We run a mine rescue service for a group of coal mines, and our own fitters keep its equipment going. We need a tracked inspection robot that drives into a roadway ahead of people and reports what it finds there.

1. Supply 40 robots a year.
2. It may be at most 1,200 mm long, 900 mm wide and 1,050 mm high, antennas included.
3. It may weigh at most 400 kg, and must have points for slings.
4. It must do 1.5 m/s on the level, climb a 30 degree slope and a 150 mm step, and drive for two hours on the level. We charge from 48 V points.
5. It works in firedamp and coal dust, and must be fit for certification to IEC 60079, group I. Any enclosure that relies on containing an explosion is proof-tested at 10 bar.
6. Water and mud stand in the roadways: everything electrical must meet IP67.
7. The driver needs daylight and thermal pictures all round and up to the roof, distance ahead, sound, temperature and humidity. Our radio repeaters work at 1.4 and 2.4 GHz.
8. It carries our gas detector: 160 x 60 x 104 mm, 1.5 kg, with an M10 thread in the middle of its base and its plug beside it.
9. It must stop by a button on the machine and when its controls hang, and then hold on the 30 degree slope. A dead robot must be towable without power.
10. Our fitters must be able to change the tracks, the wheels and what carries them with hand tools, without opening any explosion-proof enclosure.

The maker should be a general machine builder with turning, milling, sheet-metal work, welding, grinding, 3D printing and electronics assembly, and with suppliers for castings, forgings, mouldings, extrusions, springs, gears, heat treatment and plating.

# The design

**What the roadway and the gas ask**

I size the drive at the 400 kg limit. A 30° slope, with rolling drag taken as a tenth of the load, asks 400 × 9.81 × (0.5 + 0.087) = 2,300 N, or 1,150 N a track. The other governing case is 1 MPa inside the hull. For a blow on the front of a track I take 15 kN where it enters the hull, which is 3.8 times the robot's weight.

**Main choices**

| Question | Chosen | Alternative | Why it loses |
|---|---|---|---|
| Explosion protection | Flameproof hull and head; low-power devices outside | Intrinsic safety throughout | Each barrier supply gives 12 V × 1.3 A = 16 W; the slope asks 1.2 kW even at 0.5 m/s |
| Hull | Three bays, three lids | One room, one lid | Pressure on one lid is 382 × 837 mm² × 1 MPa = 320 kN, against 170 kN on the largest of three |
| Motors | Lengthwise, right-angle reducers | In line across the hull | A motor is 240 mm long; half the inside width is 214 |
| Road wheels | Sprung trailing arms | Fixed axles, simpler and lighter | A stone under one wheel lifts the hull and cameras with it |
| Running-gear screws | In a doubler on each wall | Through the wall | 28 holes a side into the flameproof room |

**A hull that holds 1 MPa**

The hull is 893 × 440 × 190 mm, of S355. Floor and ends are one folded 6 mm sheet. In the drive bay a 120 mm wide spine makes a box girder with the floor and cuts its span from 428 to 154 mm. As a clamped strip the floor then sees 154² / (2 × 6²) = 329 MPa; without the spine it would see 2,540.

Lids are 8 mm plate with welded ribs or handles. The drive lid's 34 M8 screws share 170 kN, 5 kN each. The joint is 25 mm wide outside its seal, and all blind threads end in solid steel.

**Track drive**

A 12-tooth sprocket on the track's 60 mm pitch has a pitch radius of 114.6 mm.

- Needed on the slope: 1,150 × 0.1146 = 132 N m a side.
- Given: a 3 kW motor at 3,000 rpm through 20:1 yields 9.55 × 20 × 0.9 = 172 N m, and twice that at peak. The reducer is rated 260 N m, 500 at peak.
- Speed: 150 rpm × 0.72 m = 1.8 m/s.
- Shaft: 340 N m on 32 mm gives 53 MPa in torsion, before the keyway.
- Bearings: two taper roller bearings with load centres 62 mm apart take the track's pull, so the reducer carries torque only. The flame path between them is 26 mm long.

The reducer is screwed on from outside, through a cup that the bearing cartridge then closes. For towing, six screws release each sprocket to turn on its hub.

**Arms, rocker and stops**

Each side has three arms of 20 mm plate, 167 mm long. A 28 N/mm spring, compressed 20 mm, gives 560 N, or 560 × 114 / 120 = 530 N at the wheel. Fully in, spring and buffer give about 3,700 N at the damper and 3,100 N at the wheel.

Wheels stand in pairs beside the track's guide horns. If one wheel of a pair takes all 3,100 N, 47.5 mm off the arm's middle, the nearer bearing sees 3,100 × 68.5 / 42 = 5.1 kN. A 6204 bears 6.6 kN at rest.

The idler and first wheel share a rocker. Its horn and tail meet rubber rings on two pegs, so hard blows go into the hull and not through the damper. A peg sees 15,000 × 95 / 4,580 = 311 MPa at its root; S355 this thick yields at 345, so its weld and the wall are to be worked out before release. A screw moves the idler 35 mm for fitting and tension.

**Camera head**

A daylight and a thermal pod share one tilt shaft on a turret with a slip ring. Two pods of about 5 kg, 154 mm from the pan axis, have 0.24 kg m²; reaching 40°/s in 0.2 s asks 0.8 N m plus seal drag. Out of balance by 1 kg at 80 mm, tilt asks the same. The same geared stepper serves both: 0.045 × 71 × 2.5 × 0.65 = 5.2 N m. Ball bearings carry both axes.

Aimed straight back, each pod looks past the gas detector: its inner edge is 111 mm off centre, the detector's 80. Aimed 15° to 45° to either side of that, one of the two pods looks across the detector, whose top reaches 355 mm from the pan axis. The cameras' pictures are at most 36° high, so a level one is clear if the tilt axis stands 355 × tan 18° = 115 mm above that top. On a collar 35 mm high it would lie 18 mm below it, and the detector would hide much of the picture. The collar is therefore 170 mm high, which puts the axis 117 mm above the detector. This costs 2.3 kg and lifts the robot's mass centre by about 11 mm.

**Materials and processes at 40 a year**

No piece repays a mould or die, so plate, sheet and bar set the shapes.

| Pieces | Material | Process and what it asks |
|---|---|---|
| Hull, lids, carriers | S355 | Laser, fold, weld; joint faces and bores finished after welding |
| Cover's skin | DC01, 1.5 mm | Laser, fold, weld; flat facets only |
| Arms, rockers | S355 | Laser from 20 mm plate, then bored |
| Brackets, roller posts | S355 | Milled from bar |
| Wheels, hubs, axles, pivot pins | C45 | Turned; running seats in one chucking where possible |
| Pivot and flame bushes | Phosphor bronze | Turned |
| Sprockets | Wear steel, 450 HB | Laser, bore, tap |
| Drive shafts | 42CrMo4 | Turned, ground |
| Turret and pods | Stainless 304 and 303 | Turned, milled, part welded |
| Head gears, pinions | Brass, C45 | Turned, hobbed |

Bought: tracks, motors, reducers, dampers, bearings, seals, battery, drivers, computer, radio, cameras, windows, lamps and sensors.

**Power, stopping and leads**

The 48 V, 40 Ah battery has its own bay. The stop button and the watchdog open one loop, which takes torque off both drivers and drops both brakes. These hold 2 × 12 × 20 / 0.1146 = 4,190 N against 1,960 on the slope.

Every lead leaves a bay by a flameproof gland or socket. The head's lead has a plug at each end, so the head comes off with all bays shut.

**Assembly and service**

Weld, machine, pressure-test and paint the hull. Fit gear motors and cartridges, then pivot pins, rollers and arms. Each sprocket goes on together with its track, with the outer wheels off and the idler drawn back. Electrics, lids, cover and the bench-tested head follow. The running gear unscrews in whole units without opening the hull; single springs, bearings and bushes are then changed in a press.

**Check against the brief**

| Need | Verdict |
|---|---|
| 40 a year | No moulds or dies, only drilling jigs; the hours are to be worked out |
| Size | Met: under 1,080 long with the idler fully out, 800 wide, 928 high |
| 400 kg, slings | Met by estimate. The budget was 300 kg; the pieces add up to about 346. Four lugs; two alone see 1,960 / (2 × 6 × 8) = 20 MPa |
| 1.5 m/s | Met: 1.8 |
| 30° slope | Torque met; grip on wet coal to be tested |
| 150 mm step | Not shown: to be worked out, then tested |
| Two hours, 48 V | 1,920 × 0.95 / 850 W = 2.1 h; the 850 W is to be tested. I ask the buyer whether the points give the 55 V of a full charge |
| Group I, 10 bar | To be tested, heat under coal dust included; hull stresses lie just under yield, and spine and welds must be calculated first. Group I bars the radio's aluminium case: it must be steel |
| IP67 | To be tested |
| Pictures and sensors | Missed in part: antennas cross the rear view. Before release I ask the buyer to accept the antennas. The rest is met: endless pan, tilt 90° up and down, range finder, microphone, climate probe, antennas for 1.4 and 2.4 GHz |
| Gas detector | Met: on a post, its M10 screw 10.5 mm into the thread; the buyer has yet to confirm the 12 V supply |
| Stop, hold, tow | Stop and tow met; the brakes hold twice the slope's pull, grip on wet coal to be tested |
| Service | Met for whole units; single springs, bearings and bushes need a press, and a sprocket's bearings can't be changed without opening the hull. Before release I ask the buyer whether these can be workshop jobs, out of the firedamp |

Weak spots, of which the first and third stay open:

- The mass centre lies about 80 mm behind the middle of the wheelbase, so the robot may rear over on steps; no sum yet shows that it clears 150 mm. If it doesn't, it needs ballast in front. The computer has an inertial unit and is to stop the tracks when it rears, at an angle above 30° that the step test sets; this isn't in the model yet.
- Fully sprung in, some running-gear parts pass only 5 mm apart.
- A 15 kN blow on an idler puts 7.5 kN on each of its two bearings, above the 6.6 kN that a 6204 bears at rest, and may dent them; if one wheel takes it all, the nearer sees 24 kN. Stronger bearings or softer stop rings must come before release.
- The head has no brakes: it relies on balance and about 2 N m of motor detent.

Another I don't accept: neither camera window has had its impact test. A broken one could let an explosion out, so both must pass before release; if the daylight window fails, it needs bars like the thermal one's, which will show in its picture.

design.py (build123d, millimetres) builds the pieces and their assembly, and ends with product, the parts list, where each made piece names the folder of its shop programs. Its other words: bodies: what moves as one, the first standing still; joins: how the copies of a body hold; joints: a tree, each at 0 in the pose drawn; flexible: thin and springy; stops: copies that meet at the end of a range; loops: pins that close a linkage; couples: gears, screws, belts and cables; followers: pushed along until they touch; springs: their two ends; cables: drawn only; order: each copy with the way it comes from, and how far; show: about six seconds of the product at work; bends: pressed aside as the other moves; yearly: how many are made in a year; spec: the ratings, loads, sizes and flows of such a product; drives: what moves each axis; tools: tool points with their payload. Part 1 of 5:

FILE: design.py
"""Tracked mine inspection robot: flameproof hull, swing-arm running gear, pan and tilt cameras. It faces -y; +x is its left side."""
import math
from collections import defaultdict, namedtuple

from build123d import *


# ---- Hull: three flameproof bays to IEC 60079-1, group I, proof-tested at 1 MPa
HULL_X, HULL_FRONT, HULL_REAR, HULL_BELLY, HULL_TOP = 220, -372, 521, 105, 295
CHIN_Z, CHIN_BACK = 192, 40
FACING = 2  # what is milled off a flame path after welding
SIDE_T, TUB_T, TUB_R, BULKHEAD_T, FLANGE_T, LID_T, CARRIER_T = 6, 6, 8, 8, 20 - FACING, 10 - FACING, 10
BULKHEAD_Y = (-212, 20)  # equipment, battery and drive bays
LID_LAP, LID_GAP, LID_X, LID_SCREW_IN, BAY_R = 32, 1, 218, 11, 8  # flame path of 25 outside the seal
LID_THREAD, FLANGE_LEAD_IN = 10, 1.5  # 3.5 of steel stays under each blind hole
CORD, CORD_GROOVE_W, CORD_GROOVE_H, CORD_OUT = 3, 4, 2.3, 5
INNER_X, FLOOR_Z, WALL_TOP, LID_TOP = HULL_X - SIDE_T, HULL_BELLY + TUB_T, HULL_TOP - FLANGE_T, HULL_TOP + LID_T
CARRIER_X = HULL_X + CARRIER_T
LID_ENDS = [(a + LID_GAP, b - LID_GAP) for a, b in zip((HULL_FRONT, *BULKHEAD_Y), (*BULKHEAD_Y, HULL_REAR))]
LID_SCREWS_ACROSS, LID_RIBS, LID_RIB_PITCH, RIB_SCREW = (5, 5, 7), 5, 95, 16  # on the drive lid a screw stands so far to each side of each rib's end
RIB_T, LID_RIB, LID_HANDLE, HAND_SLOT, HAND_SLOT_Z = 4, (420, 200, 70, 18), (220, 120, 46, 14), (90, 24), 18  # length at foot and top, height at middle and ends
BATTERY_HANDLE_X, EQUIPMENT_HANDLE_Y = 69, -255
SPINE_W, SPINE_H, SPINE_T, SPINE_R, SPINE_VENT, SPINE_VENT_Y = 120, 34, 6, 10, 12, (95, 490)
FLOOR_RIB, FLOOR_RIB_X = (25, 10), (-107, 0, 107)
TOW_LUG, TOW_LUG_AT, LIFTING_LUG, LIFTING_LUG_AT = (12, 70, 30, 24, 24), (196, 235), (8, 50, 15, 13, 14), (-320, 247)  # thickness, foot, reach, radius and hole
TEST_PORT, PORT_RING, PORT_BOSS = (65, 266), (8.2, 12, 1), (8, 18, 12)
PAD_W, PAD_T, PAD_Z, STOP_Z, KEY_Z, SOCKET_Z = 44, 12, (140, 272), 248, 202, 160

# ---- Tracks: 150 x 60 x 39 rubber tracks with steel cores
TRACK_X, TRACK_W, TRACK_PITCH, TRACK_LINKS = 325, 150, 60, 39
CARCASS, TREAD, CORD_LINE = 16, 9, 6.6
BLOCK_W, BLOCK_L, WINDOW_W, WINDOW_L = 58, 38, 24, 31
HORN_IN, HORN_W, HORN_H = 21, 11, 19
SPROCKET_Y, SPROCKET_Z, SPROCKET_ROOT, SPROCKET_TIP, SPROCKET_TEETH = 456, 188, 108, 120, 12
TOOTH_FOOT, TOOTH_TOP, SPOKE_WINDOW = 30, 14, (74, 44, 14)

# ---- Running gear
PLATE_T = 20
WHEEL_D, IDLER_D, ROLLER_D, RIM_IN, RIM_OUT, DISH_Z, AXLE_END = 100, 110, 70, 35, 60, 40, 44
WHEEL_Z = CARCASS + TREAD + WHEEL_D / 2
WHEEL_BEARING, ROLLER_BEARING = (20, 47, 14), (15, 32, 9)  # 6204 and 6002, sealed, with C3 clearance since both rings are pressed
HUB_D, HUB_HALF, HUB_EYE, HUB_CAP_D, HUB_CAP_H, ROLLER_CAP_D = 56, 28, 35, 56, 12, 40
PRESS, SEAT = 0.08, 0.01  # interference on the diameter of hubs, and of bearing rings (k5 and M7)
ARM_L, ARM_ANGLE, ARM_W, ARM_PITCH, ARM_FIRST_Y = 167, 44, 32, 176, -179
ARM_LUG, LUG_R = (132, 30), 11
PIVOT_Z = WHEEL_Z + ARM_L * math.sin(math.radians(ARM_ANGLE))
PIVOTS = [(ARM_FIRST_Y + k * ARM_PITCH, PIVOT_Z) for k in range(3)]
PIVOT_HUB_D, PIVOT_EYE, PIVOT_CAP_D, PIVOT_CAP_Z, PIVOT_CAP_H, PIVOT_CAP_PCD = 52, 32, 70, 39, 6, 53
PIN_D, PIN_PLAY, BUSH_D, BUSH_L, BUSH_FLANGE, BUSH_IN, BUSH_OUT, END_PLAY = 25, 0.12, 32, 20, 3, -27, 24, 0.4
PIN_FLANGE_D, PIN_FLANGE_T, PIN_PCD, PIN_PILOT, PIN_PILOT_L, PIN_BODY, PIN_HOLLOW = 76, 11, 59, 24, 6, 35, (16, 60)
GREASE_WAY, PIVOT_RING, PIVOT_RING_Z, PIVOT_SPIGOT = (3, 1), (38, 2), -2.4, 5  # width and depth of the bushes' grooves; the ring in the cap
PIVOT_SEAL, PIVOT_SEAL_Z, NIPPLE_Z = (PIN_BODY, 45, 7), -38, 30
ROCKER_Y, ROCKER_ANGLE, ROCKER_WHEEL, ROCKER_IDLER, ROCKER_LUG = -254, 127, (-37, 92), (138, 45), (54, -11)
ROCKER_MOUTH, ROCKER_BACK = 77, -23
ROCKER_HORN, ROCKER_TAIL = [(93, 5, 9), (55, 14, 18)], [(-72, 10, 11), (-10, 10, 22)]  # circles at the tip and the root of each
PEGS, ROCKER_RANGE = [(-276, 253), (-199, 129)], (-12, 6)  # at the ends of its range the horn and the tail squeeze the rings on these pegs by 3.5
PEG_ROOT, PEG_NECK, PEG_LIP, PEG_PILOT, PEG_RING = (36, 8), 26, (23, 4), (22, 6), (20, 38)
SLIDE_W, SLIDE_T, SLIDE_L, SLIDE_RANGE, SLIDE_SCREWS, JACK_Z, JACK_L = 30, 14, 120, (-20, 15), (88, 108), 3, 70  # track tensioner
CLAMP_WASHER = (8.4, 16, 1.6)  # ISO 7089; it bridges the tensioner's slot under each clamp screw
ROLLERS, POST_W, POST_T, POST_HEAD, POST_SCREW = [(5, 322), (208, 322)], 30, 36, 44, 10
BRACKET_Z, BRACKET_H, BRACKET_FOOT, BRACKET_FOOT_T, BRACKET_STEM, BRACKET_SCREW = 238, 36, 60, 16, 30, 22
DAMPER_STEM, BRACKET_SLOT, BRACKET_SLOT_Y = 22, (58, 20), 43  # mud falls through the slot in a roller's bracket
DAMPER_L, DAMPER_LEAN, DAMPER_BRACKET_H, EYE_W, EYE_PIN, TOP_PIN = 144, 1.5, 42, 35, 10, 12
DAMPER_SCREW_Z = 10  # low in the bracket's foot, which the damper prises upward
TOP_PIN_SEAT = 15  # the upper pin's shoulder stands so deep in its bracket, which keeps bending off its thread
ARM_STROKE, ROCKER_STROKE = (26, 19), (16, 12)  # in and out; the rocker's damper has more than the pegs let it use
# The buffer ends an arm's stroke with about 2400 N. Even with the piston on its end, 5 stay between arm, wheel or spring and the sprocket or next pivot
BUFFER_D, BUFFER_L, BUFFER_SQUEEZE, PISTON_SPARE = 19, 18, 6, 2
CLEVIS_ROOT, CLEVIS_TOP, SEAT_D, SEAT_T, UPPER_SEAT, PISTON_Z, PISTON_T = 13, 21, 32, 3, 17, 93, 6
Coil = namedtuple("Coil", "d wire coils free")
ARM_SPRING = Coil(30, 4.7, 11, 123)  # 28 N/mm: 560 N as fitted, 1300 N fully in
ROCKER_SPRING = Coil(34, 6.5, 8, 109.5)  # 109 N/mm: 710 N as fitted, 1970 N fully in, which holds the rated track pull on the idler
SPRING_FITTED = DAMPER_L - UPPER_SEAT - CLEVIS_TOP - SEAT_T

# ---- Track drive, measured outward from the carrier's face
DRIVE_BOSS_TOP, DRIVE_BOSS_R, DRIVE_BOSS_T, DRIVE_THREAD = 266, 6, 22 - FACING, 12
ADAPTER_D, ADAPTER_PLAY, ADAPTER_FLOOR, ADAPTER_RING, ADAPTER_RING_Z = 108, 0.15, (-20, -10), (104, 2), -13
DRIVE_PILOT, DRIVE_PCD, DRIVE_FLANGE_D, DRIVE_FLANGE_T = 100, 126, 142, 10  # the flanges of adapter and cartridge
CARTRIDGE_IN, CARTRIDGE_D, CARTRIDGE_L, CARTRIDGE_WAIST, CAGE_ROOM, SEAL_COVER_PCD = -1.5, 92, 71, (62, 26, 39), 2.5, 82
FLANGE_RING, FLANGE_GROOVE, DRIVE_SHIM = (104, 2), (3, 1.5), (35.1, 45, 0.5)
CIRCLIP, SPROCKET_CIRCLIP = (33, 43, 1.5), (53, 67, 2)  # DIN 471 for 35 and 56: groove, outside and thickness
DRIVE_BEARING, DRIVE_BEARING_Z, DRIVE_SEAT = (35, 72, 18.25), (-4.5, 63), 35.02  # 30207, back to back, with load centres 62 apart, on m5 seats
SHAFT_END_D, SHAFT_IN, SHAFT_STEP, SHAFT_SHOULDER, SHAFT_OUT = 32, -79, -8.5, 79, 129
DRIVE_KEY, DRIVE_KEY_DEPTH, DRIVE_KEY_Z = (10, 8, 45), 5, (-52, 104.5)  # DIN 6885 A
REDUCER_D, REDUCER_L, REDUCER_PCD, REDUCER_THREAD, REDUCER_PILOT, REDUCER_PILOT_L = 106, 112, 85, 18, 70, 6
SPROCKET_BORE, SPROCKET_PCD, SPROCKET_FLANGE, SPROCKET_FLANGE_T = 56, 78, 98, 10
REDUCER_RATIO, REDUCER_AXIS, REDUCER_FACE, MOTOR_SIDE, MOTOR_L, MOTOR_PCD, MOTOR_PILOT = 20, 68, 128, 130, 240, 145, 110

# ---- Cover
COVER_T, COVER_R, COVER_RIM, SHOULDER_Z, DECK_Z = 1.5, 2, 280, 373, 428
RIM_BREAK = 0.3  # the cover is lifted by its lower rim, so both edges are brushed off by hand as the seams are dressed
COVER_PLAY, COVER_FIT = (1, 1.5), 0.3  # at each side and at each end of the hull, and where the cover is screwed to the top flange
COVER_X, COVER_FRONT, COVER_REAR = HULL_X + COVER_T + COVER_PLAY[0], HULL_FRONT - COVER_T - COVER_PLAY[1], HULL_REAR + COVER_T + COVER_PLAY[1]
NOSE_X, NOSE_Y, NOSE_TOP, NOSE_ROOT_X = 108, -385, 415, 125
WAIST_Y, DECK_FRONT, DECK_LEAN = -45, 70, 14
BROW_Y, BROW_Z, CROWN, HOOD_FOOT_X = -350, 430, (105, 10, 447), 115
HUMP_X, HUMP_LEAN, HUMP_LINE = 105, 0.3, [(355, DECK_Z), (400, 503), (478, 525), (501, DECK_Z)]
COVER_SCREW_Y, COVER_SCREW_Z, COVER_FOOT_X, COVER_FOOT_Y = (-240, -60, 125, 320), 288, 192, 340  # the cover stands on the lids with six feet
LAMP_X, LAMP_Z, WINDOW_Z, WINDOW_SIZE, PORT_X, PORT_Z = 190, 325, 330, (56, 28), 75, 347
GASKET_T, GASKET_SQUEEZED = 1, 0.8  # under the range finder's flange
ANTENNA_X, ANTENNA_Y, ANTENNA_H = 175, 422, (430, 500)
DETECTOR_Y, DETECTOR_Z, DETECTOR_SIZE, GROMMET = 225, 502, (160, 60, 104), (-165, 160)
RIB_Y, RIB_END_Z, RIB_KNEES, RIB_CROWNS, DOUBLER_D = 60, (330, 368), (172, 186), ((85, 396), 100), 140

# ---- Camera head
TURRET_Y, PAN, TILT = -91, -14, 36
HEAD_LIFT = 135  # the collar lifts the whole head by this, so that both pods look over the gas detector; the heights below are without it
COLLAR_D, COLLAR_WALL, COLLAR_FOOT, COLLAR_PLATE_T, BASE_Z = 174, 4, 428, 8, 471
BASE_D, BASE_T, BASE_PILOT, BASE_PCD, BASE_NECK_D, BASE_NECK = 168, 10, 100, 155, 136, 495
TURRET_D, TURRET_WALL, RIM_D, TURRET_FOOT, TURRET_RIM, TURRET_TOP = 140, 6, 144, 505, 634, 657
CAP_THREAD, CAP_PITCH, CAP_THREAD_Z = 130, 1.5, (620, 629)
CAP_LOCK_PCD, CAP_LOCKS, CAP_LOCK_ANGLE, CAP_LOCK_L = 136, 4, 15, 25  # their tips bear on the housing and lock the cap
CAP_LOCK_D, CAP_LOCK_DEPTH = 5, 13  # with the screws out, their holes take a pin spanner
PAN_BEARING, PAN_BEARING_Z, PAN_SEAL, TURRET_FLOOR = (25, 47, 12), (466, 498), (70, 90, 10), 510  # 6005
FLAME_GAP = 0.4  # on the diameter of each turning flame path, where group I allows 0.6
SPINDLE_RING, SPINDLE_RING_Z, RING_GROOVE_W, RING_GROOVE_H = (30, 2), 448, 2.8, 1.6  # the groove is that of all 2 mm rings on spigots
BASE_UNDER, BASE_BOSS_D, SPINDLE_FLANGE_D, SPINDLE_FLANGE_Z, SPINDLE_PCD, SPINDLE_TOP = 445, 84, 84, 437, 70, 537
BASE_POCKET = (116, 12, 18)  # middle diameter, width and depth of the groove that lightens the base
FOOT_D, FOOT_BORE, FOOT_Z, FOOT_RING, FOOT_RING_Z, SLIP_RING_Z, SLIP_RING_PCD = 48, 36, 418, (44, 2), 434, 441, 22  # the spindle's foot takes the slip ring
CUP_D, CUP_FLANGE_T, CUP_FLOOR = 56, 5, (385, 395)  # the terminal cup
SOCKET_THREAD, SOCKET_SHELL, SOCKET_TERMINALS, PLUG_AXIS, PLUG_TAIL = (32, 10), (30, 8, 22), 22, 54, 40  # the flameproof plugs of the head's lead
TILT_Z, TRUNNION_D, TRUNNION_IN, TRUNNION_OUT = 588, 56, 57, 95
FLAME_BUSH_D, FLAME_BUSH_FLANGE = 30, 2
TILT_END, STOP_R, STOP_PIN, STOP_PIN_SEAT, STOP_SLOT = 92, 20, (4, 14), 7.5, (5, 4)  # the controller keeps 2 degrees off each stop
HOME_R, MAGNET, MAGNET_ANGLE, PAN_HOME_ANGLE, HOME_REACH = 21.2, (3, 2), -104, 160, 10.5
TILT_BEARING, TILT_BEARING_X, TILT_SEAL, TILT_SHAFT_END, TILT_SHAFT_BORE, TILT_GEAR_X = (20, 42, 12), 76, (25, 42, 7), 121, 9, 55.5  # 6004
MODULE, GEAR_TEETH, PINION_TEETH, BACKLASH = 1, 50, 20, 0.08
GEAR_BORE, GEAR_L, GEAR_FACE, PINION_L, PINION_FACE, PINION_GAP = 24, 20, (2, 13), 19, 10, 4
GEAR_KEY, GEAR_KEY_DEPTH = (4, 4, 14), 2.5  # DIN 6885 A
GEAR_CENTRES = MODULE * (GEAR_TEETH + PINION_TEETH) / 2
CHASSIS_Z, CHASSIS_T, CHASSIS_LEG_X, TILT_MESH, STEPPER_PCD = 535, 2.5, 28, 144, 28
GEARBOX_L, STEPPER_L, ENCODER_L = 41, 28, 7  # a planetary gear of three stages, a NEMA 14 motor and a magnetic encoder
CHASSIS_POSTS, HEAD_BOARD_Z, HEAD_BOARD_D = [(34, 34), (-34, 34), (-20, -48), (20, -48)], 622.5, 116
CHASSIS_DOWELS, CHASSIS_DOWEL, DOWEL_SEAT = [(-29, -28), (31, 24)], (5, 35), 7
TILT_MOTOR = (-GEAR_CENTRES * math.sin(math.radians(TILT_MESH)), TILT_Z + GEAR_CENTRES * math.cos(math.radians(TILT_MESH)))
POD_X, POD_D, POD_BORE, POD_HALF, POD_PCD, POD_CAP_T, POD_SPIGOT = 154, 86, 68, 80, 78, 12, 18
POD_HUB_D, POD_HUB_X, POD_SET_X, GLASS_D, GLASS_T, APERTURE = 44, (88, 97, 121), 104, 58, 8, 52
RETAINER_THREAD, RETAINER_BORE, RETAINER_L, RETAINER_NOSE, GLASS_CUSHION = (60, 1), 46, 10, 3, (50, GLASS_D, 0.5)
POD_RELIEF = (75, 26, 60)  # the tube is bored out between its port and its spigots
GUARD_T, GUARD_BAR, GUARD_PITCH = 5, 2.5, 18
VISOR_T, VISOR_ARC, VISOR_TAIL, VISOR_NOSE, VISOR_CUT, VISOR_SCREWS = 1, 160, 26, 120, 32, (70, 110)
SPOT_ANGLE, SPOT_D, SPOT_Z, SPOT_LIFT, PORT_FACE = 60, 36, (-14, 48), 25, (20, 0.9)
CAMERA_SIDE, CAMERA_Z, SLED_T, SLED_W, SLED_R, POD_CAP_FLOOR = 42, (14, 72), 4, 26, 5, 4

# ---- Electrics
BOSS_H, TRAY_BOSS_H, LID_BOSS_H, TRAY_T, BOARD_T = 10, 25, 8, 4, 1.6
TRAY_Z, SPINE_TOP, UNIT_Z, FLOOR_UNIT_Z = FLOOR_Z + TRAY_BOSS_H + TRAY_T, FLOOR_Z + SPINE_H, LID_TOP + LID_BOSS_H, FLOOR_Z + LID_BOSS_H
FRONT_TRAY, FRONT_TRAY_Y, FRONT_TRAY_SCREWS = (356, 88), -292, [(x, y) for x in (-170, 170) for y in (-18, 30)]
BATTERY, BATTERY_Y, BATTERY_SCREWS = (360, 160, 168), -96, [(x, y) for x in (-170, 170) for y in (-70, 70)]
SHELF, SHELF_Z, TERMINAL_X, GRIP_X = (270, 36), 245, 115, 100
CONVERTER_X, BARRIER_X, BOARD_X, COMPUTER_X = -138, -86, 18, 130
BOARD_SIZE, BOARD_SCREWS, BOARD_LIFT = (140, 86), [(x, y) for x in (-65, 65) for y in (-38, 38)], 10
DRIVER_X, DRIVER_Y, FUSE_X, FUSE_Y, CONTACTOR_Y, PRECHARGE_Y = 29, 270, 28, 116, 432, 66
SAFETY_AT, SHUNT_AT, SAFETY_SIZE, SHUNT_SIZE = (-124, 70), (124, 70), (88, 28, 90), (88, 28, 100)
JUNCTION_AT, RADIO_AT, RADIO_PLUGS_X, LID_GLAND_X, LID_GLAND_Y, LID_SOCKET_AT = (-158, -292), (0, 414), (-56, -40), (-104, -76, -48), -312, (40, -305)
GLAND_Z, SIDE_GLAND = 258, (192, 240)
# Each gland in a bulkhead: x, z and its thread
FRONT_GLANDS = [(CONVERTER_X, GLAND_Z, 16), *((s * SIDE_GLAND[0], SIDE_GLAND[1], 16) for s in (-1, 1))]
REAR_GLANDS = [(-60, GLAND_Z, 20), (60, GLAND_Z, 20), (-16, GLAND_Z, 16), (16, GLAND_Z, 16), *FRONT_GLANDS[1:]]
# Half the distance between the two screws that hold each unit, and whether they stand along x or y
FEET = {"Converter": (0, 38), "Safety barrier": (0, 38), "Computer": (0, 38), "Servo driver": (0, 103), "Fuse holder": (0, 31), "Minus block": (0, 31), "Contactor": (36, 0), "Precharge relay": (36, 0),
        "Safety relay": (50, 0), "Shunt regulator": (50, 0), "Junction box": (0, 38), "Radio": (78, 0)}
FOOT_T = 4

PITCH = {2.5: 0.45, 3: 0.5, 4: 0.7, 5: 0.8, 6: 1, 8: 1.25, 10: 1.5, 16: 1.5, 20: 1.5, 22: 1.5, 32: 1.5}
CLEAR = {3: 3.4, 4: 4.5, 5: 5.5, 6: 6.6, 8: 9, 10: 11, 16: 17.5, 22: 24}
X, Y, Z = Vector(1, 0, 0), Vector(0, 1, 0), Vector(0, 0, 1)
ON_FLOOR = (Align.CENTER, Align.CENTER, Align.MIN)


# ================================================================ Drawing aids
Drilling = namedtuple("Drilling", "at way d depth tap blind sink ream", defaults=(False, False, 0, False))


def clear(at, way, size, depth, sunk=False):
    return Drilling(Vector(at), way, CLEAR[size], depth, sink=round(2.24 * size, 2) if sunk else 0)


def tapped(at, way, size, depth, blind=True):
    return Drilling(Vector(at), way, size, depth, True, blind)


def polar(r, degrees):
    return r * math.cos(math.radians(degrees)), r * math.sin(math.radians(degrees))


def circle_of(pcd, count, start=45):
    return [polar(pcd / 2, start + k * 360 / count) for k in range(count)]


def turned_by(point, degrees, about=(0, 0)):
    v = Vector(*point).rotate(Axis.Z, degrees)
    return about[0] + v.X, about[1] + v.Y


def pairs(items):
    return list(zip(items, [*items[1:], items[0]]))


def section(*corners):
    """Half the section of a round piece, from corners (diameter, z) or (diameter, z, chamfer)."""
    spots, points = [Vector(c[0] / 2, 0, c[1]) for c in corners], []
    for k, c in enumerate(corners):
        beside = (spots[k - 1], spots[(k + 1) % len(spots)])
        points += [spots[k] + (p - spots[k]).normalized() * c[2] for p in beside] if len(c) > 2 else [spots[k]]
    return Face(Wire.make_polygon(points))


def ring_groove(d, floor, z):
    """The corners of an O-ring's groove in a spigot, from below."""
    return [(d, z - RING_GROOVE_W / 2), (floor, z - RING_GROOVE_W / 2), (floor, z + RING_GROOVE_W / 2), (d, z + RING_GROOVE_W / 2)]


def hole_corners(h):
    """A blind thread has two more pitches of core hole under it, and the drill's point."""
    mouth = [(0, 0), (h.sink, 0), (h.d, (h.sink - h.d) / 2)] if h.sink else [(0, 0), (h.d, 0)]
    if not h.blind:
        return [*mouth, (h.d, h.depth), (0, h.depth)]
    core, end = core_size(h.d), h.depth + 2 * PITCH[h.d]
    return [*mouth, (h.d, h.depth), (core, h.depth), (core, end), (0, end + 0.3 * core)]


def core_size(size):
    return 6.8 if size == 8 else round(size - PITCH[size], 2)


def drill(holes):
    add([Plane(h.at, z_dir=h.way) * Solid.revolve(section(*hole_corners(h)), 360, Axis.Z) for h in holes], mode=Mode.SUBTRACT)


def rod(d, at, way, length, mode=Mode.ADD):
    add(Solid.make_cylinder(d / 2, length, Plane(at, z_dir=way)), mode=mode)


def block(x, y, z, mode=Mode.ADD):
    add(Solid.make_box(x[1] - x[0], y[1] - y[0], z[1] - z[0], Plane((x[0], y[0], z[0]))), mode=mode)


def hexagon(flats, z=0):
    return Face(Wire.make_polygon([(*p, z) for p in circle_of(flats / math.cos(math.pi / 6), 6, 0)]))


def tangents(circles):
    """For each of the circles (x, y, r), taken anticlockwise: the angles at which a band round them all meets and leaves it."""
    leave = [math.degrees(math.atan2(b[1] - a[1], b[0] - a[0]) - math.acos((a[2] - b[2]) / math.dist(a[:2], b[:2]))) for a, b in pairs(circles)]
    return [(leave[k - 1], leave[k - 1] + (leave[k] - leave[k - 1]) % 360) for k in range(len(circles))]


def band(circles, more=0):
    """The face inside a band that is stretched round the circles."""
    arcs = [[Vector(x, y) + Vector(*polar(r + more, a)) for a in (on, (on + off) / 2, off)] for (x, y, r), (on, off) in zip(circles, tangents(circles))]
    return Face(Wire([e for a, b in pairs(arcs) for e in (Edge.make_three_point_arc(*a), Edge.make_line(a[2], b[0]))]))


def keyway(key, depth, shaft_d, z):
    """The face of a round-ended keyway on the +x side of a shaft, at its floor."""
    with BuildSketch(Plane((shaft_d / 2 - depth, 0, z), x_dir=Z, z_dir=X)) as slot:
        SlotOverall(key[2], key[0])
    return slot.sketch


def gear_face(teeth, z):
    """Involute teeth of 20 degrees, the first on +x."""
    pitch_r, involute = MODULE * teeth / 2, lambda a: math.tan(a) - a
    base_r, root_r, tip_r = pitch_r * math.cos(math.radians(20)), pitch_r - 1.25 * MODULE, pitch_r + MODULE
    half = lambda r: math.degrees((math.pi * MODULE / 2 - BACKLASH) / (2 * pitch_r) + involute(math.radians(20)) - involute(math.acos(min(base_r / r, 1))))
    flank = [(r, half(r)) for r in (root_r + 0.35 * MODULE, pitch_r, tip_r)]
    foot, edges = (root_r, flank[0][1] + math.degrees(0.22 * MODULE / root_r)), []
    for k in range(teeth):
        at = lambda r, a: Vector(*polar(r, k * 360 / teeth + a), z)
        up, down = [at(r, -a) for r, a in flank], [at(r, a) for r, a in flank[::-1]]
        edges += [Edge.make_three_point_arc(*up), Edge.make_line(up[2], down[0]), Edge.make_three_point_arc(*down), Edge.make_line(down[2], at(*foot)),
                  Edge.make_line(at(*foot), at(foot[0], 360 / teeth - foot[1])), Edge.make_line(at(foot[0], 360 / teeth - foot[1]), at(flank[0][0], 360 / teeth - flank[0][1]))]
    return Face(Wire(edges))


# ---- Folded sheet. A facet is the list of its outer corners, anticlockwise from outside; a strip is facets that hang together by bends.
def facet(*corners):
    return [Vector(c) for c in corners]


def flip(p):
    return Vector(-p.X, p.Y, p.Z)


def other_side(corners):
    return [flip(p) for p in corners[::-1]]


def across(a, b):
    """The facet between the edge from a to b and its image on the right side."""
    return [flip(Vector(a)), Vector(a), Vector(b), flip(Vector(b))]


def outward(corners):
    return sum((a.cross(b) for a, b in pairs(corners)), Vector()).normalized()


def neighbour(corners, a, b, skin):
    """The facet beyond the edge a-b, and the angle through which the skin turns there, positive if convex."""
    middle = (a + b) / 2
    for other in skin:
        if other is not corners and any((b - a).dot(d - c) < 0 and (c - middle).length + (d - middle).length - (d - c).length < 1e-6 for c, d in pairs(other)):
            n, m = outward(corners), outward(other)
            return other, math.atan2(n.cross(m).dot((b - a).normalized()), n.dot(m))
    return None, 0


def flat_part(corners, strip, skin, t, r):
    """What stays flat of a facet: it ends where a bend starts, and at a seam where the two sheets touch."""
    n, lines, points = outward(corners), [], []
    for a, b in pairs(corners):
        along = (b - a).normalized()
        inward, (other, angle) = n.cross(along), neighbour(corners, a, b, skin)
        if any(other is f for f in strip):
            back = (r + t * (angle > 0)) * math.tan(abs(angle) / 2)
        elif other:
            back = t * math.tan(max(angle, 0) / 2)
        else:
            back = t * n.Z / inward.Z if inward.Z > 0.5 and n.Z > 0 else 0
        lines.append((a, along, inward, back))
    for (_, along, inward, back), (a, _, next_inward, next_back) in pairs(lines):
        if abs(sine := along.dot(next_inward)) > 1e-6:
            points.append(a + inward * back + along * ((next_back - back * inward.dot(next_inward)) / sine))
        elif abs(back - next_back) > 1e-6:
            points += [a + inward * back, a + inward * next_back]
    return points


def bend_between(first, second, strip, skin, t, r):
    """A bend's two ends on the edge of the first facet's flat part, and its angle."""
    a, b = next((a, b) for a, b in pairs(first) if neighbour(first, a, b, strip)[0] is second)
    along, angle = (b - a).normalized(), neighbour(first, a, b, strip)[1]
    back = (r + t * (angle > 0)) * math.tan(abs(angle) / 2)
    reach = [[(p - a).dot(along) for p in flat_part(f, strip, skin, t, r) if abs((p - a).cross(along).length - back) < 1e-4] for f in (first, second)]
    start = a + outward(first).cross(along) * back
    return start + along * max(map(min, reach)), start + along * min(map(max, reach)), angle


def fold(strip, skin, t, r):
    for f in strip:
        extrude(Face(Wire.make_polygon(flat_part(f, strip, skin, t, r))), t, dir=-outward(f))
    for first, second in zip(strip, strip[1:]):
        (a, b, angle), n = bend_between(first, second, strip, skin, t, r), outward(first)
        axis = Axis(a - n * (r + t), b - a) if angle > 0 else Axis(a + n * r, a - b)
        revolve(Face(Wire.make_polygon([a, b, b - n * t, a - n * t])), axis, math.degrees(abs(angle)))


def facet_plane(corners):
    """The inner face of a flat cover panel."""
    return Plane(corners[0] - outward(corners) * COVER_T, x_dir=corners[1] - corners[0], z_dir=outward(corners))


def panel_points(corners):
    return [tuple(facet_plane(corners).to_local_coords(p))[:2] for p in flat_part(corners, [], COVER_SKIN, COVER_T, COVER_R)]


# ================================================================ Hull
ROCKER_PIVOT = (ROCKER_Y, WHEEL_Z - turned_by(ROCKER_WHEEL, ROCKER_ANGLE)[1])
ARM_EYES = [turned_by(ARM_LUG, -ARM_ANGLE, p) for p in PIVOTS]
ROCKER_EYE = turned_by(ROCKER_LUG, ROCKER_ANGLE, ROCKER_PIVOT)
DAMPER_TOPS = [turned_by((DAMPER_L, 0), 90 + DAMPER_LEAN, eye) for eye in ARM_EYES]
DAMPER_TOP_Z = DAMPER_TOPS[0][1]
ROCKER_DAMPER_TOP = (ROCKER_EYE[0] + math.sqrt(DAMPER_L ** 2 - (DAMPER_TOP_Z - ROCKER_EYE[1]) ** 2), DAMPER_TOP_Z)
BRACKETS_Y = [p[0] for p in (ROCKER_DAMPER_TOP, *DAMPER_TOPS, *ROLLERS)]
BRACKET_SCREWS_Z = [DAMPER_SCREW_Z] * (len(DAMPER_TOPS) + 1) + [BRACKET_H / 2] * len(ROLLERS)
TUB_LINE = [(HULL_FRONT, WALL_TOP), (HULL_FRONT, CHIN_Z), (HULL_FRONT + CHIN_BACK, HULL_BELLY), (HULL_REAR, HULL_BELLY), (HULL_REAR, WALL_TOP)]
TUB = [across((INNER_X, *b), (INNER_X, *a)) for a, b in zip(TUB_LINE, TUB_LINE[1:])]
TUB_HOLES = [clear((TEST_PORT[0], HULL_FRONT, TEST_PORT[1]), Y, 8, TUB_T)]
ENTRIES = {"Stop button": (STOP_Z, 22), "Key switch": (KEY_Z, 22), "Charging socket": (SOCKET_Z, 16)}  # height and thread
PAD_HOLES = [tapped((0, z, PAD_T), -Z, size, PAD_T, False) for z, size in ENTRIES.values()]


def make_hull_tub():
    with BuildPart() as tub:
        fold(TUB, TUB, TUB_T, TUB_R)
        drill([*TUB_HOLES, *(clear((0, HULL_REAR, z), -Y, size, TUB_T) for z, size in ENTRIES.values())])
    return tub.part


def make_entry_pad():
    """It gives the entries in the rear wall eight full threads; a flameproof wall needs five."""
    with BuildPart() as pad:
        with BuildSketch():
            with Locations((0, sum(PAD_Z) / 2)):
                RectangleRounded(PAD_W, PAD_Z[1] - PAD_Z[0], 8)
        extrude(amount=PAD_T)
        drill(PAD_HOLES)
    return pad.part


DRIVE_BOSS, DRIVE_BOSS_Z = (2 * (HULL_REAR - SPROCKET_Y), DRIVE_BOSS_TOP - HULL_BELLY), (DRIVE_BOSS_TOP + HULL_BELLY) / 2
BOSS_FACE = INNER_X + DRIVE_BOSS_T - CARRIER_X


def make_hull_side():
    with BuildPart() as side:
        with BuildSketch() as outline:
            Polygon(*TUB_LINE, align=None)
            fillet([v for v in outline.vertices() if v.Y < WALL_TOP - 1], TUB_R + TUB_T)
            with Locations((HULL_REAR - DRIVE_BOSS[0], DRIVE_BOSS_TOP)):
                RectangleRounded(2 * DRIVE_BOSS[0], 2 * DRIVE_BOSS[1], DRIVE_BOSS_R, align=(Align.MIN, Align.MAX), mode=Mode.SUBTRACT)
        extrude(amount=SIDE_T)
    return side.part


DRIVE_SCREWS, ADAPTER_SCREWS, REDUCER_SCREWS = circle_of(DRIVE_PCD, 6, 30), circle_of(DRIVE_PCD, 2, 60), circle_of(REDUCER_PCD, 8, 22.5)
DRIVE_BOSS_HOLES = [*(tapped((x, y, BOSS_FACE), -Z, 8, DRIVE_THREAD) for x, y in DRIVE_SCREWS), *(tapped((x, y, BOSS_FACE), -Z, 5, 8) for x, y in ADAPTER_SCREWS)]


def make_drive_boss():
    """It is the rear corner of the side wall. All that is machined on it is reached from outside, and its inner face stays as rolled."""
    inside = BOSS_FACE - DRIVE_BOSS_T
    with BuildPart() as boss:
        with BuildSketch(Plane.XY.offset(inside)):
            with Locations((0, DRIVE_BOSS_Z - SPROCKET_Z)):
                RectangleRounded(*DRIVE_BOSS, DRIVE_BOSS_R)
        extrude(amount=DRIVE_BOSS_T)
        revolve(section((0, BOSS_FACE), (ADAPTER_D + 2, BOSS_FACE), (ADAPTER_D, BOSS_FACE - 1), (ADAPTER_D, inside), (0, inside)), mode=Mode.SUBTRACT)
        drill(DRIVE_BOSS_HOLES)
    return boss.part


def lug(t, foot, reach, r, hole):
    """It stands out from a wall along +x."""
    with BuildPart() as plate:
        with BuildSketch():
            add(band([(-4, -foot / 2, 1), (reach, 0, r), (-4, foot / 2, 1)]))
            Rectangle(2 * (reach + r), 2 * foot, align=(Align.MIN, Align.CENTER), mode=Mode.INTERSECT)
            with Locations((reach, 0)):
                Circle(hole / 2, mode=Mode.SUBTRACT)
        extrude(amount=t / 2, both=True)
    return plate.part


def make_tow_lug():
    return lug(*TOW_LUG)


def make_lifting_lug():
    return lug(*LIFTING_LUG)


def feet(unit, x=0, y=0):
    return [(x + s * FEET[unit][0], y + s * FEET[unit][1]) for s in (-1, 1)]


SPINE_ENDS = (BULKHEAD_Y[1] + BULKHEAD_T / 2, HULL_REAR - TUB_T)
SPINE_LEG = facet(*((SPINE_W / 2, y, z) for y, z in ((SPINE_ENDS[0], FLOOR_Z), (SPINE_ENDS[1] - TUB_R, FLOOR_Z), (SPINE_ENDS[1], FLOOR_Z + TUB_R), (SPINE_ENDS[1], SPINE_TOP), (SPINE_ENDS[0], SPINE_TOP))))
SPINE = [other_side(SPINE_LEG), across(SPINE_LEG[-1], SPINE_LEG[-2]), SPINE_LEG]
DRIVE_UNITS = [("Servo driver", DRIVER_X, DRIVER_Y), ("Servo driver", -DRIVER_X, DRIVER_Y), ("Fuse holder", -FUSE_X, FUSE_Y), ("Minus block", FUSE_X, FUSE_Y), ("Contactor", 0, CONTACTOR_Y), ("Precharge relay", 0, PRECHARGE_Y)]
SPINE_HOLES = [tapped((x, y, SPINE_TOP), -Z, 4, SPINE_T, False) for unit in DRIVE_UNITS for x, y in feet(*unit)]


def make_floor_spine():
    """With the floor it makes a box girder, which cuts the drive bay's span from 428 to 154. The drivers stand on it."""
    with BuildPart() as spine:
        fold(SPINE, SPINE, SPINE_T, SPINE_R)
        for y in SPINE_VENT_Y:
            rod(SPINE_VENT, (0, y, SPINE_TOP), -Z, SPINE_T, Mode.SUBTRACT)
        drill(SPINE_HOLES)
    return spine.part


def make_floor_rib():
    with BuildPart() as rib:
        with BuildSketch():
            Rectangle(FLOOR_RIB[0], BULKHEAD_Y[1] - BULKHEAD_Y[0] - BULKHEAD_T)
        extrude(amount=FLOOR_RIB[1])
    return rib.part


CARRIER_HOLES = [*(tapped((y + u, z + v, CARRIER_T), -Z, 8, CARRIER_T, False) for y, z in (ROCKER_PIVOT, *PIVOTS) for u, v in circle_of(PIN_PCD, 4)),
                 *(tapped((y + u, BRACKET_Z + z, CARRIER_T), -Z, 8, CARRIER_T, False) for y, z in zip(BRACKETS_Y, BRACKET_SCREWS_Z) for u in (-BRACKET_SCREW, BRACKET_SCREW))]


def make_side_carrier():
    """A doubler on the wall, so that no screw of the running gear enters the flameproof room. It is welded all round."""
    pad, top, waist = PIN_FLANGE_D / 2 + 2, BRACKET_Z + BRACKET_H, BRACKET_Z - 4
    (ry, rz), end, rim = ROCKER_PIVOT, max(BRACKETS_Y) + pad, PEG_ROOT[0] / 2 + 4
    front, (py, pz) = PEGS[0][0] - rim, PEGS[1]
    tabs = [p for y, z in PIVOTS for p in ((y - pad, waist), (y - pad, z - pad), (y + pad, z - pad), (y + pad, waist))]
    with BuildPart() as carrier:
        with BuildSketch() as outline:
            Polygon((front, rz - pad), (ry, rz - pad), (py - rim, pz - rim), (py + rim, pz - rim), *tabs[2:], (end, waist), (end, top), (front, top), align=None)
            fillet(outline.vertices(), 10)
            with Locations(ROCKER_PIVOT, *PIVOTS):
                Circle(PIN_PILOT / 2, mode=Mode.SUBTRACT)
            with Locations(*PEGS):
                Circle(PEG_PILOT[0] / 2 + 0.2, mode=Mode.SUBTRACT)
        extrude(amount=CARRIER_T)
        drill(CARRIER_HOLES)
    return carrier.part


def bulkhead_holes(glands):
    return [tapped((x, z, BULKHEAD_T), -Z, size, BULKHEAD_T, False) for x, z, size in glands]


def bulkhead(glands):
    with BuildPart() as wall:
        block((-INNER_X, INNER_X), (FLOOR_Z, WALL_TOP), (0, BULKHEAD_T))
        drill(bulkhead_holes(glands))
    return wall.part


def make_front_bulkhead():
    return bulkhead(FRONT_GLANDS)


def make_rear_bulkhead():
    return bulkhead(REAR_GLANDS)


def lid_middle(k):
    return sum(LID_ENDS[k]) / 2


def lid_size(k, inset=0):
    return 2 * (LID_X - inset), LID_ENDS[k][1] - LID_ENDS[k][0] - 2 * inset


LID_RIBS_Y = [(k - (LID_RIBS - 1) / 2) * LID_RIB_PITCH for k in range(LID_RIBS)]


def lid_screws(k):
    (w, l), count = lid_size(k, LID_SCREW_IN), LID_SCREWS_ACROSS[k]
    rows = [y + s * RIB_SCREW for y in LID_RIBS_Y for s in (-1, 1)] if k == 2 else [0]
    return [*((w * (i / (count - 1) - 0.5), s * l / 2) for s in (-1, 1) for i in range(count)), *((s * w / 2, y) for s in (-1, 1) for y in rows)]


def cord_line(k, more=0):
    """Width, length and corner radius of the seal's middle line."""
    return *lid_size(k, LID_LAP - CORD_OUT - more), BAY_R + CORD_OUT + more


def cord_length(k):
    w, l, r = cord_line(k)
    return round(2 * (w + l) - (8 - math.tau) * r)


FLANGE_X = COVER_X - COVER_T - COVER_FIT
FLANGE_HOLES = [tapped((x, lid_middle(k) + y, FLANGE_T), -Z, 8, LID_THREAD) for k in range(3) for x, y in lid_screws(k)]
FLANGE_EDGE_HOLES = [tapped((s * FLANGE_X, y, COVER_SCREW_Z - WALL_TOP), -X * s, 5, 10) for s in (1, -1) for y in COVER_SCREW_Y]


def make_top_flange():
    """The seals lie in its grooves; its chamfers lead the cover on."""
    with BuildPart() as flange:
        with BuildSketch():
            with Locations((0, (HULL_FRONT + HULL_REAR) / 2)):
                Rectangle(2 * FLANGE_X, HULL_REAR - HULL_FRONT)
        extrude(amount=FLANGE_T)
        chamfer(flange.edges().filter_by(Axis.Y).group_by(Axis.Z)[-1], FLANGE_LEAD_IN)
        for k in range(3):
            with BuildSketch(Plane((0, lid_middle(k), FLANGE_T))):
                RectangleRounded(*lid_size(k, LID_LAP), BAY_R)
            extrude(amount=-FLANGE_T, mode=Mode.SUBTRACT)
            with BuildSketch(Plane((0, lid_middle(k), FLANGE_T))):
                RectangleRounded(*cord_line(k, CORD_GROOVE_W / 2))
                RectangleRounded(*cord_line(k, -CORD_GROOVE_W / 2), mode=Mode.SUBTRACT)
            extrude(amount=-CORD_GROOVE_H, mode=Mode.SUBTRACT)
        drill(FLANGE_HOLES + FLANGE_EDGE_HOLES)
    return flange.part


LID_ENTRIES = [*((x, LID_GLAND_Y, 16) for x in LID_GLAND_X), (*LID_SOCKET_AT, SOCKET_THREAD[0])]
LID_HOLES = [[tapped((x, y - lid_middle(0), LID_T), -Z, size, LID_T, False) for x, y, size in LID_ENTRIES], [], []]


def lid(k):
    with BuildPart() as plate:
        with BuildSketch():
            RectangleRounded(*lid_size(k), 8)
            with Locations(*lid_screws(k)):
                Circle(CLEAR[8] / 2, mode=Mode.SUBTRACT)
        extrude(amount=LID_T)
        if LID_HOLES[k]:
            drill(LID_HOLES[k])
    return plate.part


def stiffener(foot, top, high, end):
    """It stands on a lid with its edge y = 0, and has a slot for a hand."""
    half = [(foot / 2, 0), (foot / 2, end), (top / 2, high)]
    with BuildPart() as rib:
        with BuildSketch() as outline:
            Polygon(*half, *((-x, y) for x, y in half[::-1]), align=None)
            fillet([v for v in outline.vertices() if v.Y > 0], 8)
            with Locations((0, HAND_SLOT_Z)):
                SlotOverall(*HAND_SLOT, mode=Mode.SUBTRACT)
        extrude(amount=RIB_T / 2, both=True)
    return rib.part


def make_lid_rib():
    return stiffener(*LID_RIB)


def make_lid_handle():
    return stiffener(*LID_HANDLE)


def make_equipment_lid():
    return lid(0)


def make_battery_lid():
    return lid(1)


def make_drive_lid():
    return lid(2)


def make_lid_seal(k):
    with BuildPart() as seal:
        with BuildSketch(mode=Mode.PRIVATE) as line:
            RectangleRounded(*cord_line(k))
        with BuildSketch(Plane.XZ):
            with Locations((cord_line(k)[0] / 2, 0)):
                Circle(CORD / 2)
        sweep(path=line.sketch.face().outer_wire())
    return seal.part


# ================================================================ Cover: a splash guard that drains all round its rim. What stands under it is IP67 by itself, plugs and all.
WAIST, NOSE_CORNER, NOSE_ROOT = Vector(COVER_X, WAIST_Y, SHOULDER_Z), Vector(NOSE_X, NOSE_Y, NOSE_TOP), Vector(NOSE_ROOT_X, COVER_FRONT, SHOULDER_Z)
FRONT_CORNER, REAR_CORNER = Vector(COVER_X, COVER_FRONT, SHOULDER_Z), Vector(COVER_X, COVER_REAR, SHOULDER_Z)
DECK_CORNER, DECK_TAIL, HOOD_FOOT = Vector(COVER_X - DECK_LEAN, DECK_FRONT, DECK_Z), Vector(COVER_X - DECK_LEAN, COVER_REAR - DECK_LEAN, DECK_Z), Vector(HOOD_FOOT_X, DECK_FRONT, DECK_Z)
BEVEL_WAY = outward(facet(NOSE_CORNER, WAIST, CROWN))
BROW = Vector(NOSE_X - (BEVEL_WAY.Y * (BROW_Y - NOSE_Y) + BEVEL_WAY.Z * (BROW_Z - NOSE_TOP)) / BEVEL_WAY.X, BROW_Y, BROW_Z)
HUMP_EDGE = [Vector(HUMP_X - HUMP_LEAN * (z - DECK_Z), y, z) for y, z in HUMP_LINE]


def at_rim(p):
    return Vector(p.X, p.Y, COVER_RIM)


LAMP_WALL, NOSE_RETURN = facet(at_rim(NOSE_ROOT), at_rim(FRONT_CORNER), FRONT_CORNER, NOSE_ROOT), facet(at_rim(NOSE_CORNER), at_rim(NOSE_ROOT), NOSE_ROOT, NOSE_CORNER)
DECK_SIDE = facet(WAIST, REAR_CORNER, DECK_TAIL, DECK_CORNER)
COVER_NOSE = [other_side(LAMP_WALL), other_side(NOSE_RETURN), across(at_rim(NOSE_CORNER), NOSE_CORNER), NOSE_RETURN, LAMP_WALL]
COVER_HOOD = [across(NOSE_CORNER, BROW), across(BROW, CROWN), across(CROWN, HOOD_FOOT)]
COVER_DECK = [other_side(DECK_SIDE), facet(flip(DECK_CORNER), flip(HOOD_FOOT), HOOD_FOOT, DECK_CORNER, DECK_TAIL, flip(DECK_TAIL)), DECK_SIDE]
COVER_TAIL = [across(REAR_CORNER, at_rim(REAR_CORNER)), across(DECK_TAIL, REAR_CORNER)]
COVER_HUMP = [across(a, b) for a, b in zip(HUMP_EDGE, HUMP_EDGE[1:])]
PANELS = {"Cover side": facet(at_rim(FRONT_CORNER), at_rim(REAR_CORNER), REAR_CORNER, WAIST, FRONT_CORNER), "Cover shoulder": facet(NOSE_ROOT, FRONT_CORNER, WAIST),
          "Cover cheek": facet(NOSE_ROOT, WAIST, NOSE_CORNER), "Cover bevel": facet(NOSE_CORNER, WAIST, CROWN, BROW), "Cover gusset": facet(WAIST, HOOD_FOOT, CROWN),
          "Cover ramp": facet(WAIST, DECK_CORNER, HOOD_FOOT), "Hump side": facet(HUMP_EDGE[0], *HUMP_EDGE[:0:-1])}

COVER_SKIN = [*COVER_NOSE, *COVER_HOOD, *COVER_DECK, *COVER_TAIL, *COVER_HUMP, *PANELS.values(), *map(other_side, PANELS.values())]
WINDOW_SCREW_X = WINDOW_SIZE[0] / 2 + 8


def break_rim(sheet, up=Axis.Z):
    """The rim is the cover's only free edge; every other edge of its skin lies in a weld."""
    chamfer([e for e in sheet.edges().group_by(up)[0] if abs(e.length - COVER_T) > 1e-4], RIM_BREAK)


def make_cover_nose():
    with BuildPart() as nose:
        fold(COVER_NOSE, COVER_SKIN, COVER_T, COVER_R)
        break_rim(nose)
        for s in (1, -1):
            rod(16.5, (s * LAMP_X, COVER_FRONT, LAMP_Z), Y, COVER_T, Mode.SUBTRACT)
            rod(12.5, (s * PORT_X, NOSE_Y, PORT_Z), Y, COVER_T, Mode.SUBTRACT)
        with BuildSketch(Plane.XZ.offset(-NOSE_Y)):
            with Locations((0, WINDOW_Z)):
                RectangleRounded(WINDOW_SIZE[0] + 0.6, WINDOW_SIZE[1] + 0.6, 2)
        extrude(amount=-COVER_T, mode=Mode.SUBTRACT)
    return nose.part


def make_cover_sill():
    """It shuts the underside of the nose against what the tracks throw up."""
    half = [(NOSE_X, NOSE_Y), (NOSE_ROOT_X, COVER_FRONT), (NOSE_ROOT_X, COVER_FRONT + COVER_T)]
    with BuildPart() as sill:
        with BuildSketch():
            Polygon(*half, *((-x, y) for x, y in half[::-1]), align=None)
        extrude(amount=COVER_T)
        chamfer(sill.edges().group_by(Axis.Z)[0], RIM_BREAK)
    return sill.part


def make_cover_hood():
    top = outward(COVER_HOOD[1])
    with BuildPart() as hood:
        fold(COVER_HOOD, COVER_SKIN, COVER_T, COVER_R)
        rod(COLLAR_D + 0.36, Vector(0, TURRET_Y, BROW_Z - top.Y / top.Z * (TURRET_Y - BROW_Y)) + top, -top, COVER_T + 2, Mode.SUBTRACT)
    return hood.part


def make_cover_deck():
    with BuildPart() as deck:
        fold(COVER_DECK, COVER_SKIN, COVER_T, COVER_R)
        with BuildSketch(Plane.XY.offset(DECK_Z)):
            with Locations((ANTENNA_X, ANTENNA_Y), (-ANTENNA_X, ANTENNA_Y)):
                Circle(16.5 / 2)
            with Locations((0, DETECTOR_Y)):
                Circle(CLEAR[10] / 2)
            with Locations(GROMMET):
                Circle(11 / 2)
            with Locations((0, (HUMP_LINE[0][0] + HUMP_LINE[-1][0]) / 2)):
                RectangleRounded(2 * HUMP_X - 30, HUMP_LINE[-1][0] - HUMP_LINE[0][0] - 30, 10)
        extrude(amount=-COVER_T, mode=Mode.SUBTRACT)
    return deck.part


def make_cover_tail():
    with BuildPart() as tail:
        fold(COVER_TAIL, COVER_SKIN, COVER_T, COVER_R)
        break_rim(tail)
    return tail.part


def make_cover_hump():
    with BuildPart() as hump:
        fold(COVER_HUMP, COVER_SKIN, COVER_T, COVER_R)
    return hump.part


def panel(name, holes=()):
    """A flat facet. Where several meet at the waist their tips are clipped, and the weld fills the gap."""
    with BuildPart() as sheet:
        with BuildSketch() as outline:
            Polygon(*panel_points(PANELS[name]), align=None)
            if WAIST in PANELS[name] and not holes:
                chamfer(outline.vertices().sort_by_distance(facet_plane(PANELS[name]).to_local_coords(WAIST))[0], 2)
        extrude(amount=COVER_T)
        if PANELS[name][0].Z == COVER_RIM:
            break_rim(sheet, Axis.Y)
        for at in holes:
            rod(CLEAR[6], facet_plane(PANELS[name]).to_local_coords(Vector(at)), -Z, COVER_T, Mode.SUBTRACT)
    return sheet.part


def make_cover_side():
    return panel("Cover side", [(COVER_X, y, COVER_SCREW_Z) for y in COVER_SCREW_Y])


def make_cover_shoulder():
    return panel("Cover shoulder")


def make_cover_cheek():
    return panel("Cover cheek")


def make_cover_bevel():
    return panel("Cover bevel")


def make_cover_gusset():
    return panel("Cover gusset")


def make_cover_ramp():
    return panel("Cover ramp")


def make_hump_side():
    return panel("Hump side")


COLLAR_L = BASE_Z + HEAD_LIFT - COLLAR_PLATE_T - COLLAR_FOOT
COLLAR_PLATE_HOLES = [tapped((x, y, COLLAR_PLATE_T), -Z, 6, COLLAR_PLATE_T, False) for x, y in circle_of(BASE_PCD, 6, 30)]


def make_collar():
    with BuildPart() as collar:
        with BuildSketch():
            Circle(COLLAR_D / 2)
            Circle(COLLAR_D / 2 - COLLAR_WALL, mode=Mode.SUBTRACT)
        extrude(amount=COLLAR_L)
    return collar.part


def make_collar_plate():
    with BuildPart() as plate:
        with BuildSketch():
            Circle(COLLAR_D / 2)
            Circle(BASE_PILOT / 2 + 0.25, mode=Mode.SUBTRACT)
        extrude(amount=COLLAR_PLATE_T)
        drill(COLLAR_PLATE_HOLES)
    return plate.part


COVER_FOOT = [(RIB_KNEES[0], RIB_END_Z[0]), (RIB_KNEES[0], LID_TOP), (COVER_FOOT_X, LID_TOP), (COVER_FOOT_X, RIB_END_Z[0]), (COVER_X - COVER_T, RIB_END_Z[0]), (COVER_X - COVER_T, RIB_END_Z[1]), (RIB_KNEES[1], RIB_END_Z[1])]


def make_cover_rib():
    """Two of these carry the head's weight from the collar's foot down to the battery lid."""
    half = [RIB_CROWNS[0], *COVER_FOOT, (RIB_CROWNS[1], COLLAR_FOOT)]
    with BuildPart() as rib:
        with BuildSketch():
            Polygon(*half, *((-x, z) for x, z in half[::-1]), align=None)
        extrude(amount=RIB_T)
    return rib.part


def make_cover_foot():
    with BuildPart() as foot:
        with BuildSketch():
            Polygon(*COVER_FOOT, align=None)
        extrude(amount=RIB_T / 2, both=True)
    return foot.part


def make_deck_doubler():
    with BuildPart() as doubler:
        with BuildSketch():
            Circle(DOUBLER_D / 2)
            Circle(CLEAR[10] / 2, mode=Mode.SUBTRACT)
        extrude(amount=RIB_T)
    return doubler.part


DETECTOR_POST_L, DETECTOR_POST_FLOOR = DETECTOR_Z - DECK_Z, 8
DETECTOR_POST_HOLES = [clear((0, 0, DETECTOR_POST_FLOOR), -Z, 10, DETECTOR_POST_FLOOR)]


def make_detector_post():
    with BuildPart() as post:
        revolve(section((0, 0), (42, 0, 1), (42, DETECTOR_POST_L, 1), (32, DETECTOR_POST_L, 0.5), (32, DETECTOR_POST_FLOOR), (0, DETECTOR_POST_FLOOR)))
        drill(DETECTOR_POST_HOLES)
    return post.part


# ================================================================ Running gear. Round pieces have +z outboard, and z = 0 in the track's middle plane.
def wheel(d, bore, neck, boss, start):
    with BuildPart() as disc:
        revolve(section((bore, start, 0.5), (neck, start), (neck, start + 1), (boss, start + 1, 0.5), (boss, RIM_IN), (d, RIM_IN, 2), (d, RIM_OUT, 1.5), (d - 9, RIM_OUT, 1),
                        (d - 9, RIM_OUT - 5), (d - 11, RIM_OUT - 5, 0.5), (d - 11, DISH_Z, 2), (bore, DISH_Z, 0.5)))
    return disc.part


def make_road_wheel():
    return wheel(WHEEL_D, WHEEL_BEARING[0], 27, HUB_D - 2, HUB_HALF)


def make_idler_wheel():
    return wheel(IDLER_D, WHEEL_BEARING[0], 27, HUB_D - 2, HUB_HALF)


def make_return_roller():
    return wheel(ROLLER_D, ROLLER_BEARING[0], 20, 25, POST_T / 2)


HUB_CAP_HOLES, ROLLER_CAP_HOLES = ([clear((0, 0, HUB_CAP_H), -Z, size, HUB_CAP_H - 5, True)] for size in (8, 6))


def end_cap(d, bore, holes):
    with BuildPart() as cap:
        revolve(section((0, 5), (bore + 0.1, 5), (bore + 0.1, 0, 0.5), (d, 0, 0.5), (d, HUB_CAP_H, 2), (0, HUB_CAP_H)))
        drill(holes)
    return cap.part


def make_hub_cap():
    return end_cap(HUB_CAP_D, WHEEL_BEARING[0], HUB_CAP_HOLES)


def make_roller_cap():
    return end_cap(ROLLER_CAP_D, ROLLER_BEARING[0], ROLLER_CAP_HOLES)


WHEEL_AXLE_HOLES, ROLLER_AXLE_HOLES = ([tapped((0, 0, s * AXLE_END), -Z * s, size, depth) for s in (1, -1)] for size, depth in ((8, 19), (6, 14)))


def axle(d, collar, half, seat, holes):
    end = [(collar, half, 0.3), (d + SEAT, half), (d + SEAT, seat - 0.5), (d - 0.04, seat - 0.3), (d - 0.04, AXLE_END, 0.8), (0, AXLE_END)]
    with BuildPart() as shaft:
        revolve(section(*end, *((c[0], -c[1], *c[2:]) for c in end[::-1])))
        drill(holes)
    return shaft.part


def make_wheel_axle():
    return axle(WHEEL_BEARING[0], 26, HUB_HALF - WHEEL_BEARING[2], HUB_HALF, WHEEL_AXLE_HOLES)


def make_roller_axle():
    return axle(ROLLER_BEARING[0], 19, POST_T / 2 - ROLLER_BEARING[2], POST_T / 2, ROLLER_AXLE_HOLES)


def make_wheel_hub():
    half, seat, inner = PLATE_T / 2, WHEEL_BEARING[1] - SEAT, HUB_HALF - WHEEL_BEARING[2]
    with BuildPart() as hub:
        revolve(section((seat, -HUB_HALF, 0.5), (HUB_D - 0.4, -HUB_HALF, 0.8), (HUB_D - 0.4, -half - 1), (HUB_D + PRESS, -half), (HUB_D + PRESS, half), (HUB_D + 5, half), (HUB_D + 5, half + 3, 0.5),
                        (HUB_D - 0.4, half + 3), (HUB_D - 0.4, HUB_HALF, 0.8), (seat, HUB_HALF, 0.5), (seat, inner), (seat - 6, inner), (seat - 6, -inner), (seat, -inner)))
    return hub.part


PIVOT_HUB_HOLES = [tapped((x, y, PIVOT_CAP_Z), -Z, 4, 8) for x, y in circle_of(PIVOT_CAP_PCD, 4)]
PIVOT_CAP_HOLES = [clear((x, y, PIVOT_CAP_H), -Z, 4, PIVOT_CAP_H, True) for x, y in circle_of(PIVOT_CAP_PCD, 4)]
PIVOT_MOUTH = 42
NIPPLE_HOLE = tapped((PIVOT_EYE, 0, NIPPLE_Z), -X, 6, PIVOT_EYE - PIVOT_MOUTH / 2 + 0.5, False)


def make_pivot_hub():
    """Grease goes in under the sealed cap, through the notches and grooves of both bushes in turn, and out under the seal's lip."""
    half, (_, seat, high) = PLATE_T / 2, PIVOT_SEAL
    with BuildPart() as hub:
        revolve(section((BUSH_D, BUSH_IN, 0.6), (seat - 4, BUSH_IN), (seat - 4, PIVOT_SEAL_Z + high), (seat, PIVOT_SEAL_Z + high), (seat, PIVOT_SEAL_Z, 0.6), (PIVOT_HUB_D - 0.4, PIVOT_SEAL_Z, 1),
                        (PIVOT_HUB_D - 0.4, -half - 1), (PIVOT_HUB_D + PRESS, -half), (PIVOT_HUB_D + PRESS, half), (2 * PIVOT_EYE, half, 1),
                        (2 * PIVOT_EYE, PIVOT_CAP_Z, 0.5), (PIVOT_MOUTH, PIVOT_CAP_Z, 0.5), (PIVOT_MOUTH, BUSH_OUT), (BUSH_D, BUSH_OUT, 0.6)))
        drill([*PIVOT_HUB_HOLES, NIPPLE_HOLE])
    return hub.part


def make_pivot_cap():
    d = PIVOT_MOUTH - 0.1
    with BuildPart() as cap:
        revolve(section((0, -PIVOT_SPIGOT), (d, -PIVOT_SPIGOT, 0.4), *ring_groove(d, PIVOT_MOUTH - 2 * RING_GROOVE_H, PIVOT_RING_Z), (d, 0), (PIVOT_CAP_D, 0, 0.5), (PIVOT_CAP_D, PIVOT_CAP_H, 1), (0, PIVOT_CAP_H)))
        drill(PIVOT_CAP_HOLES)
    return cap.part
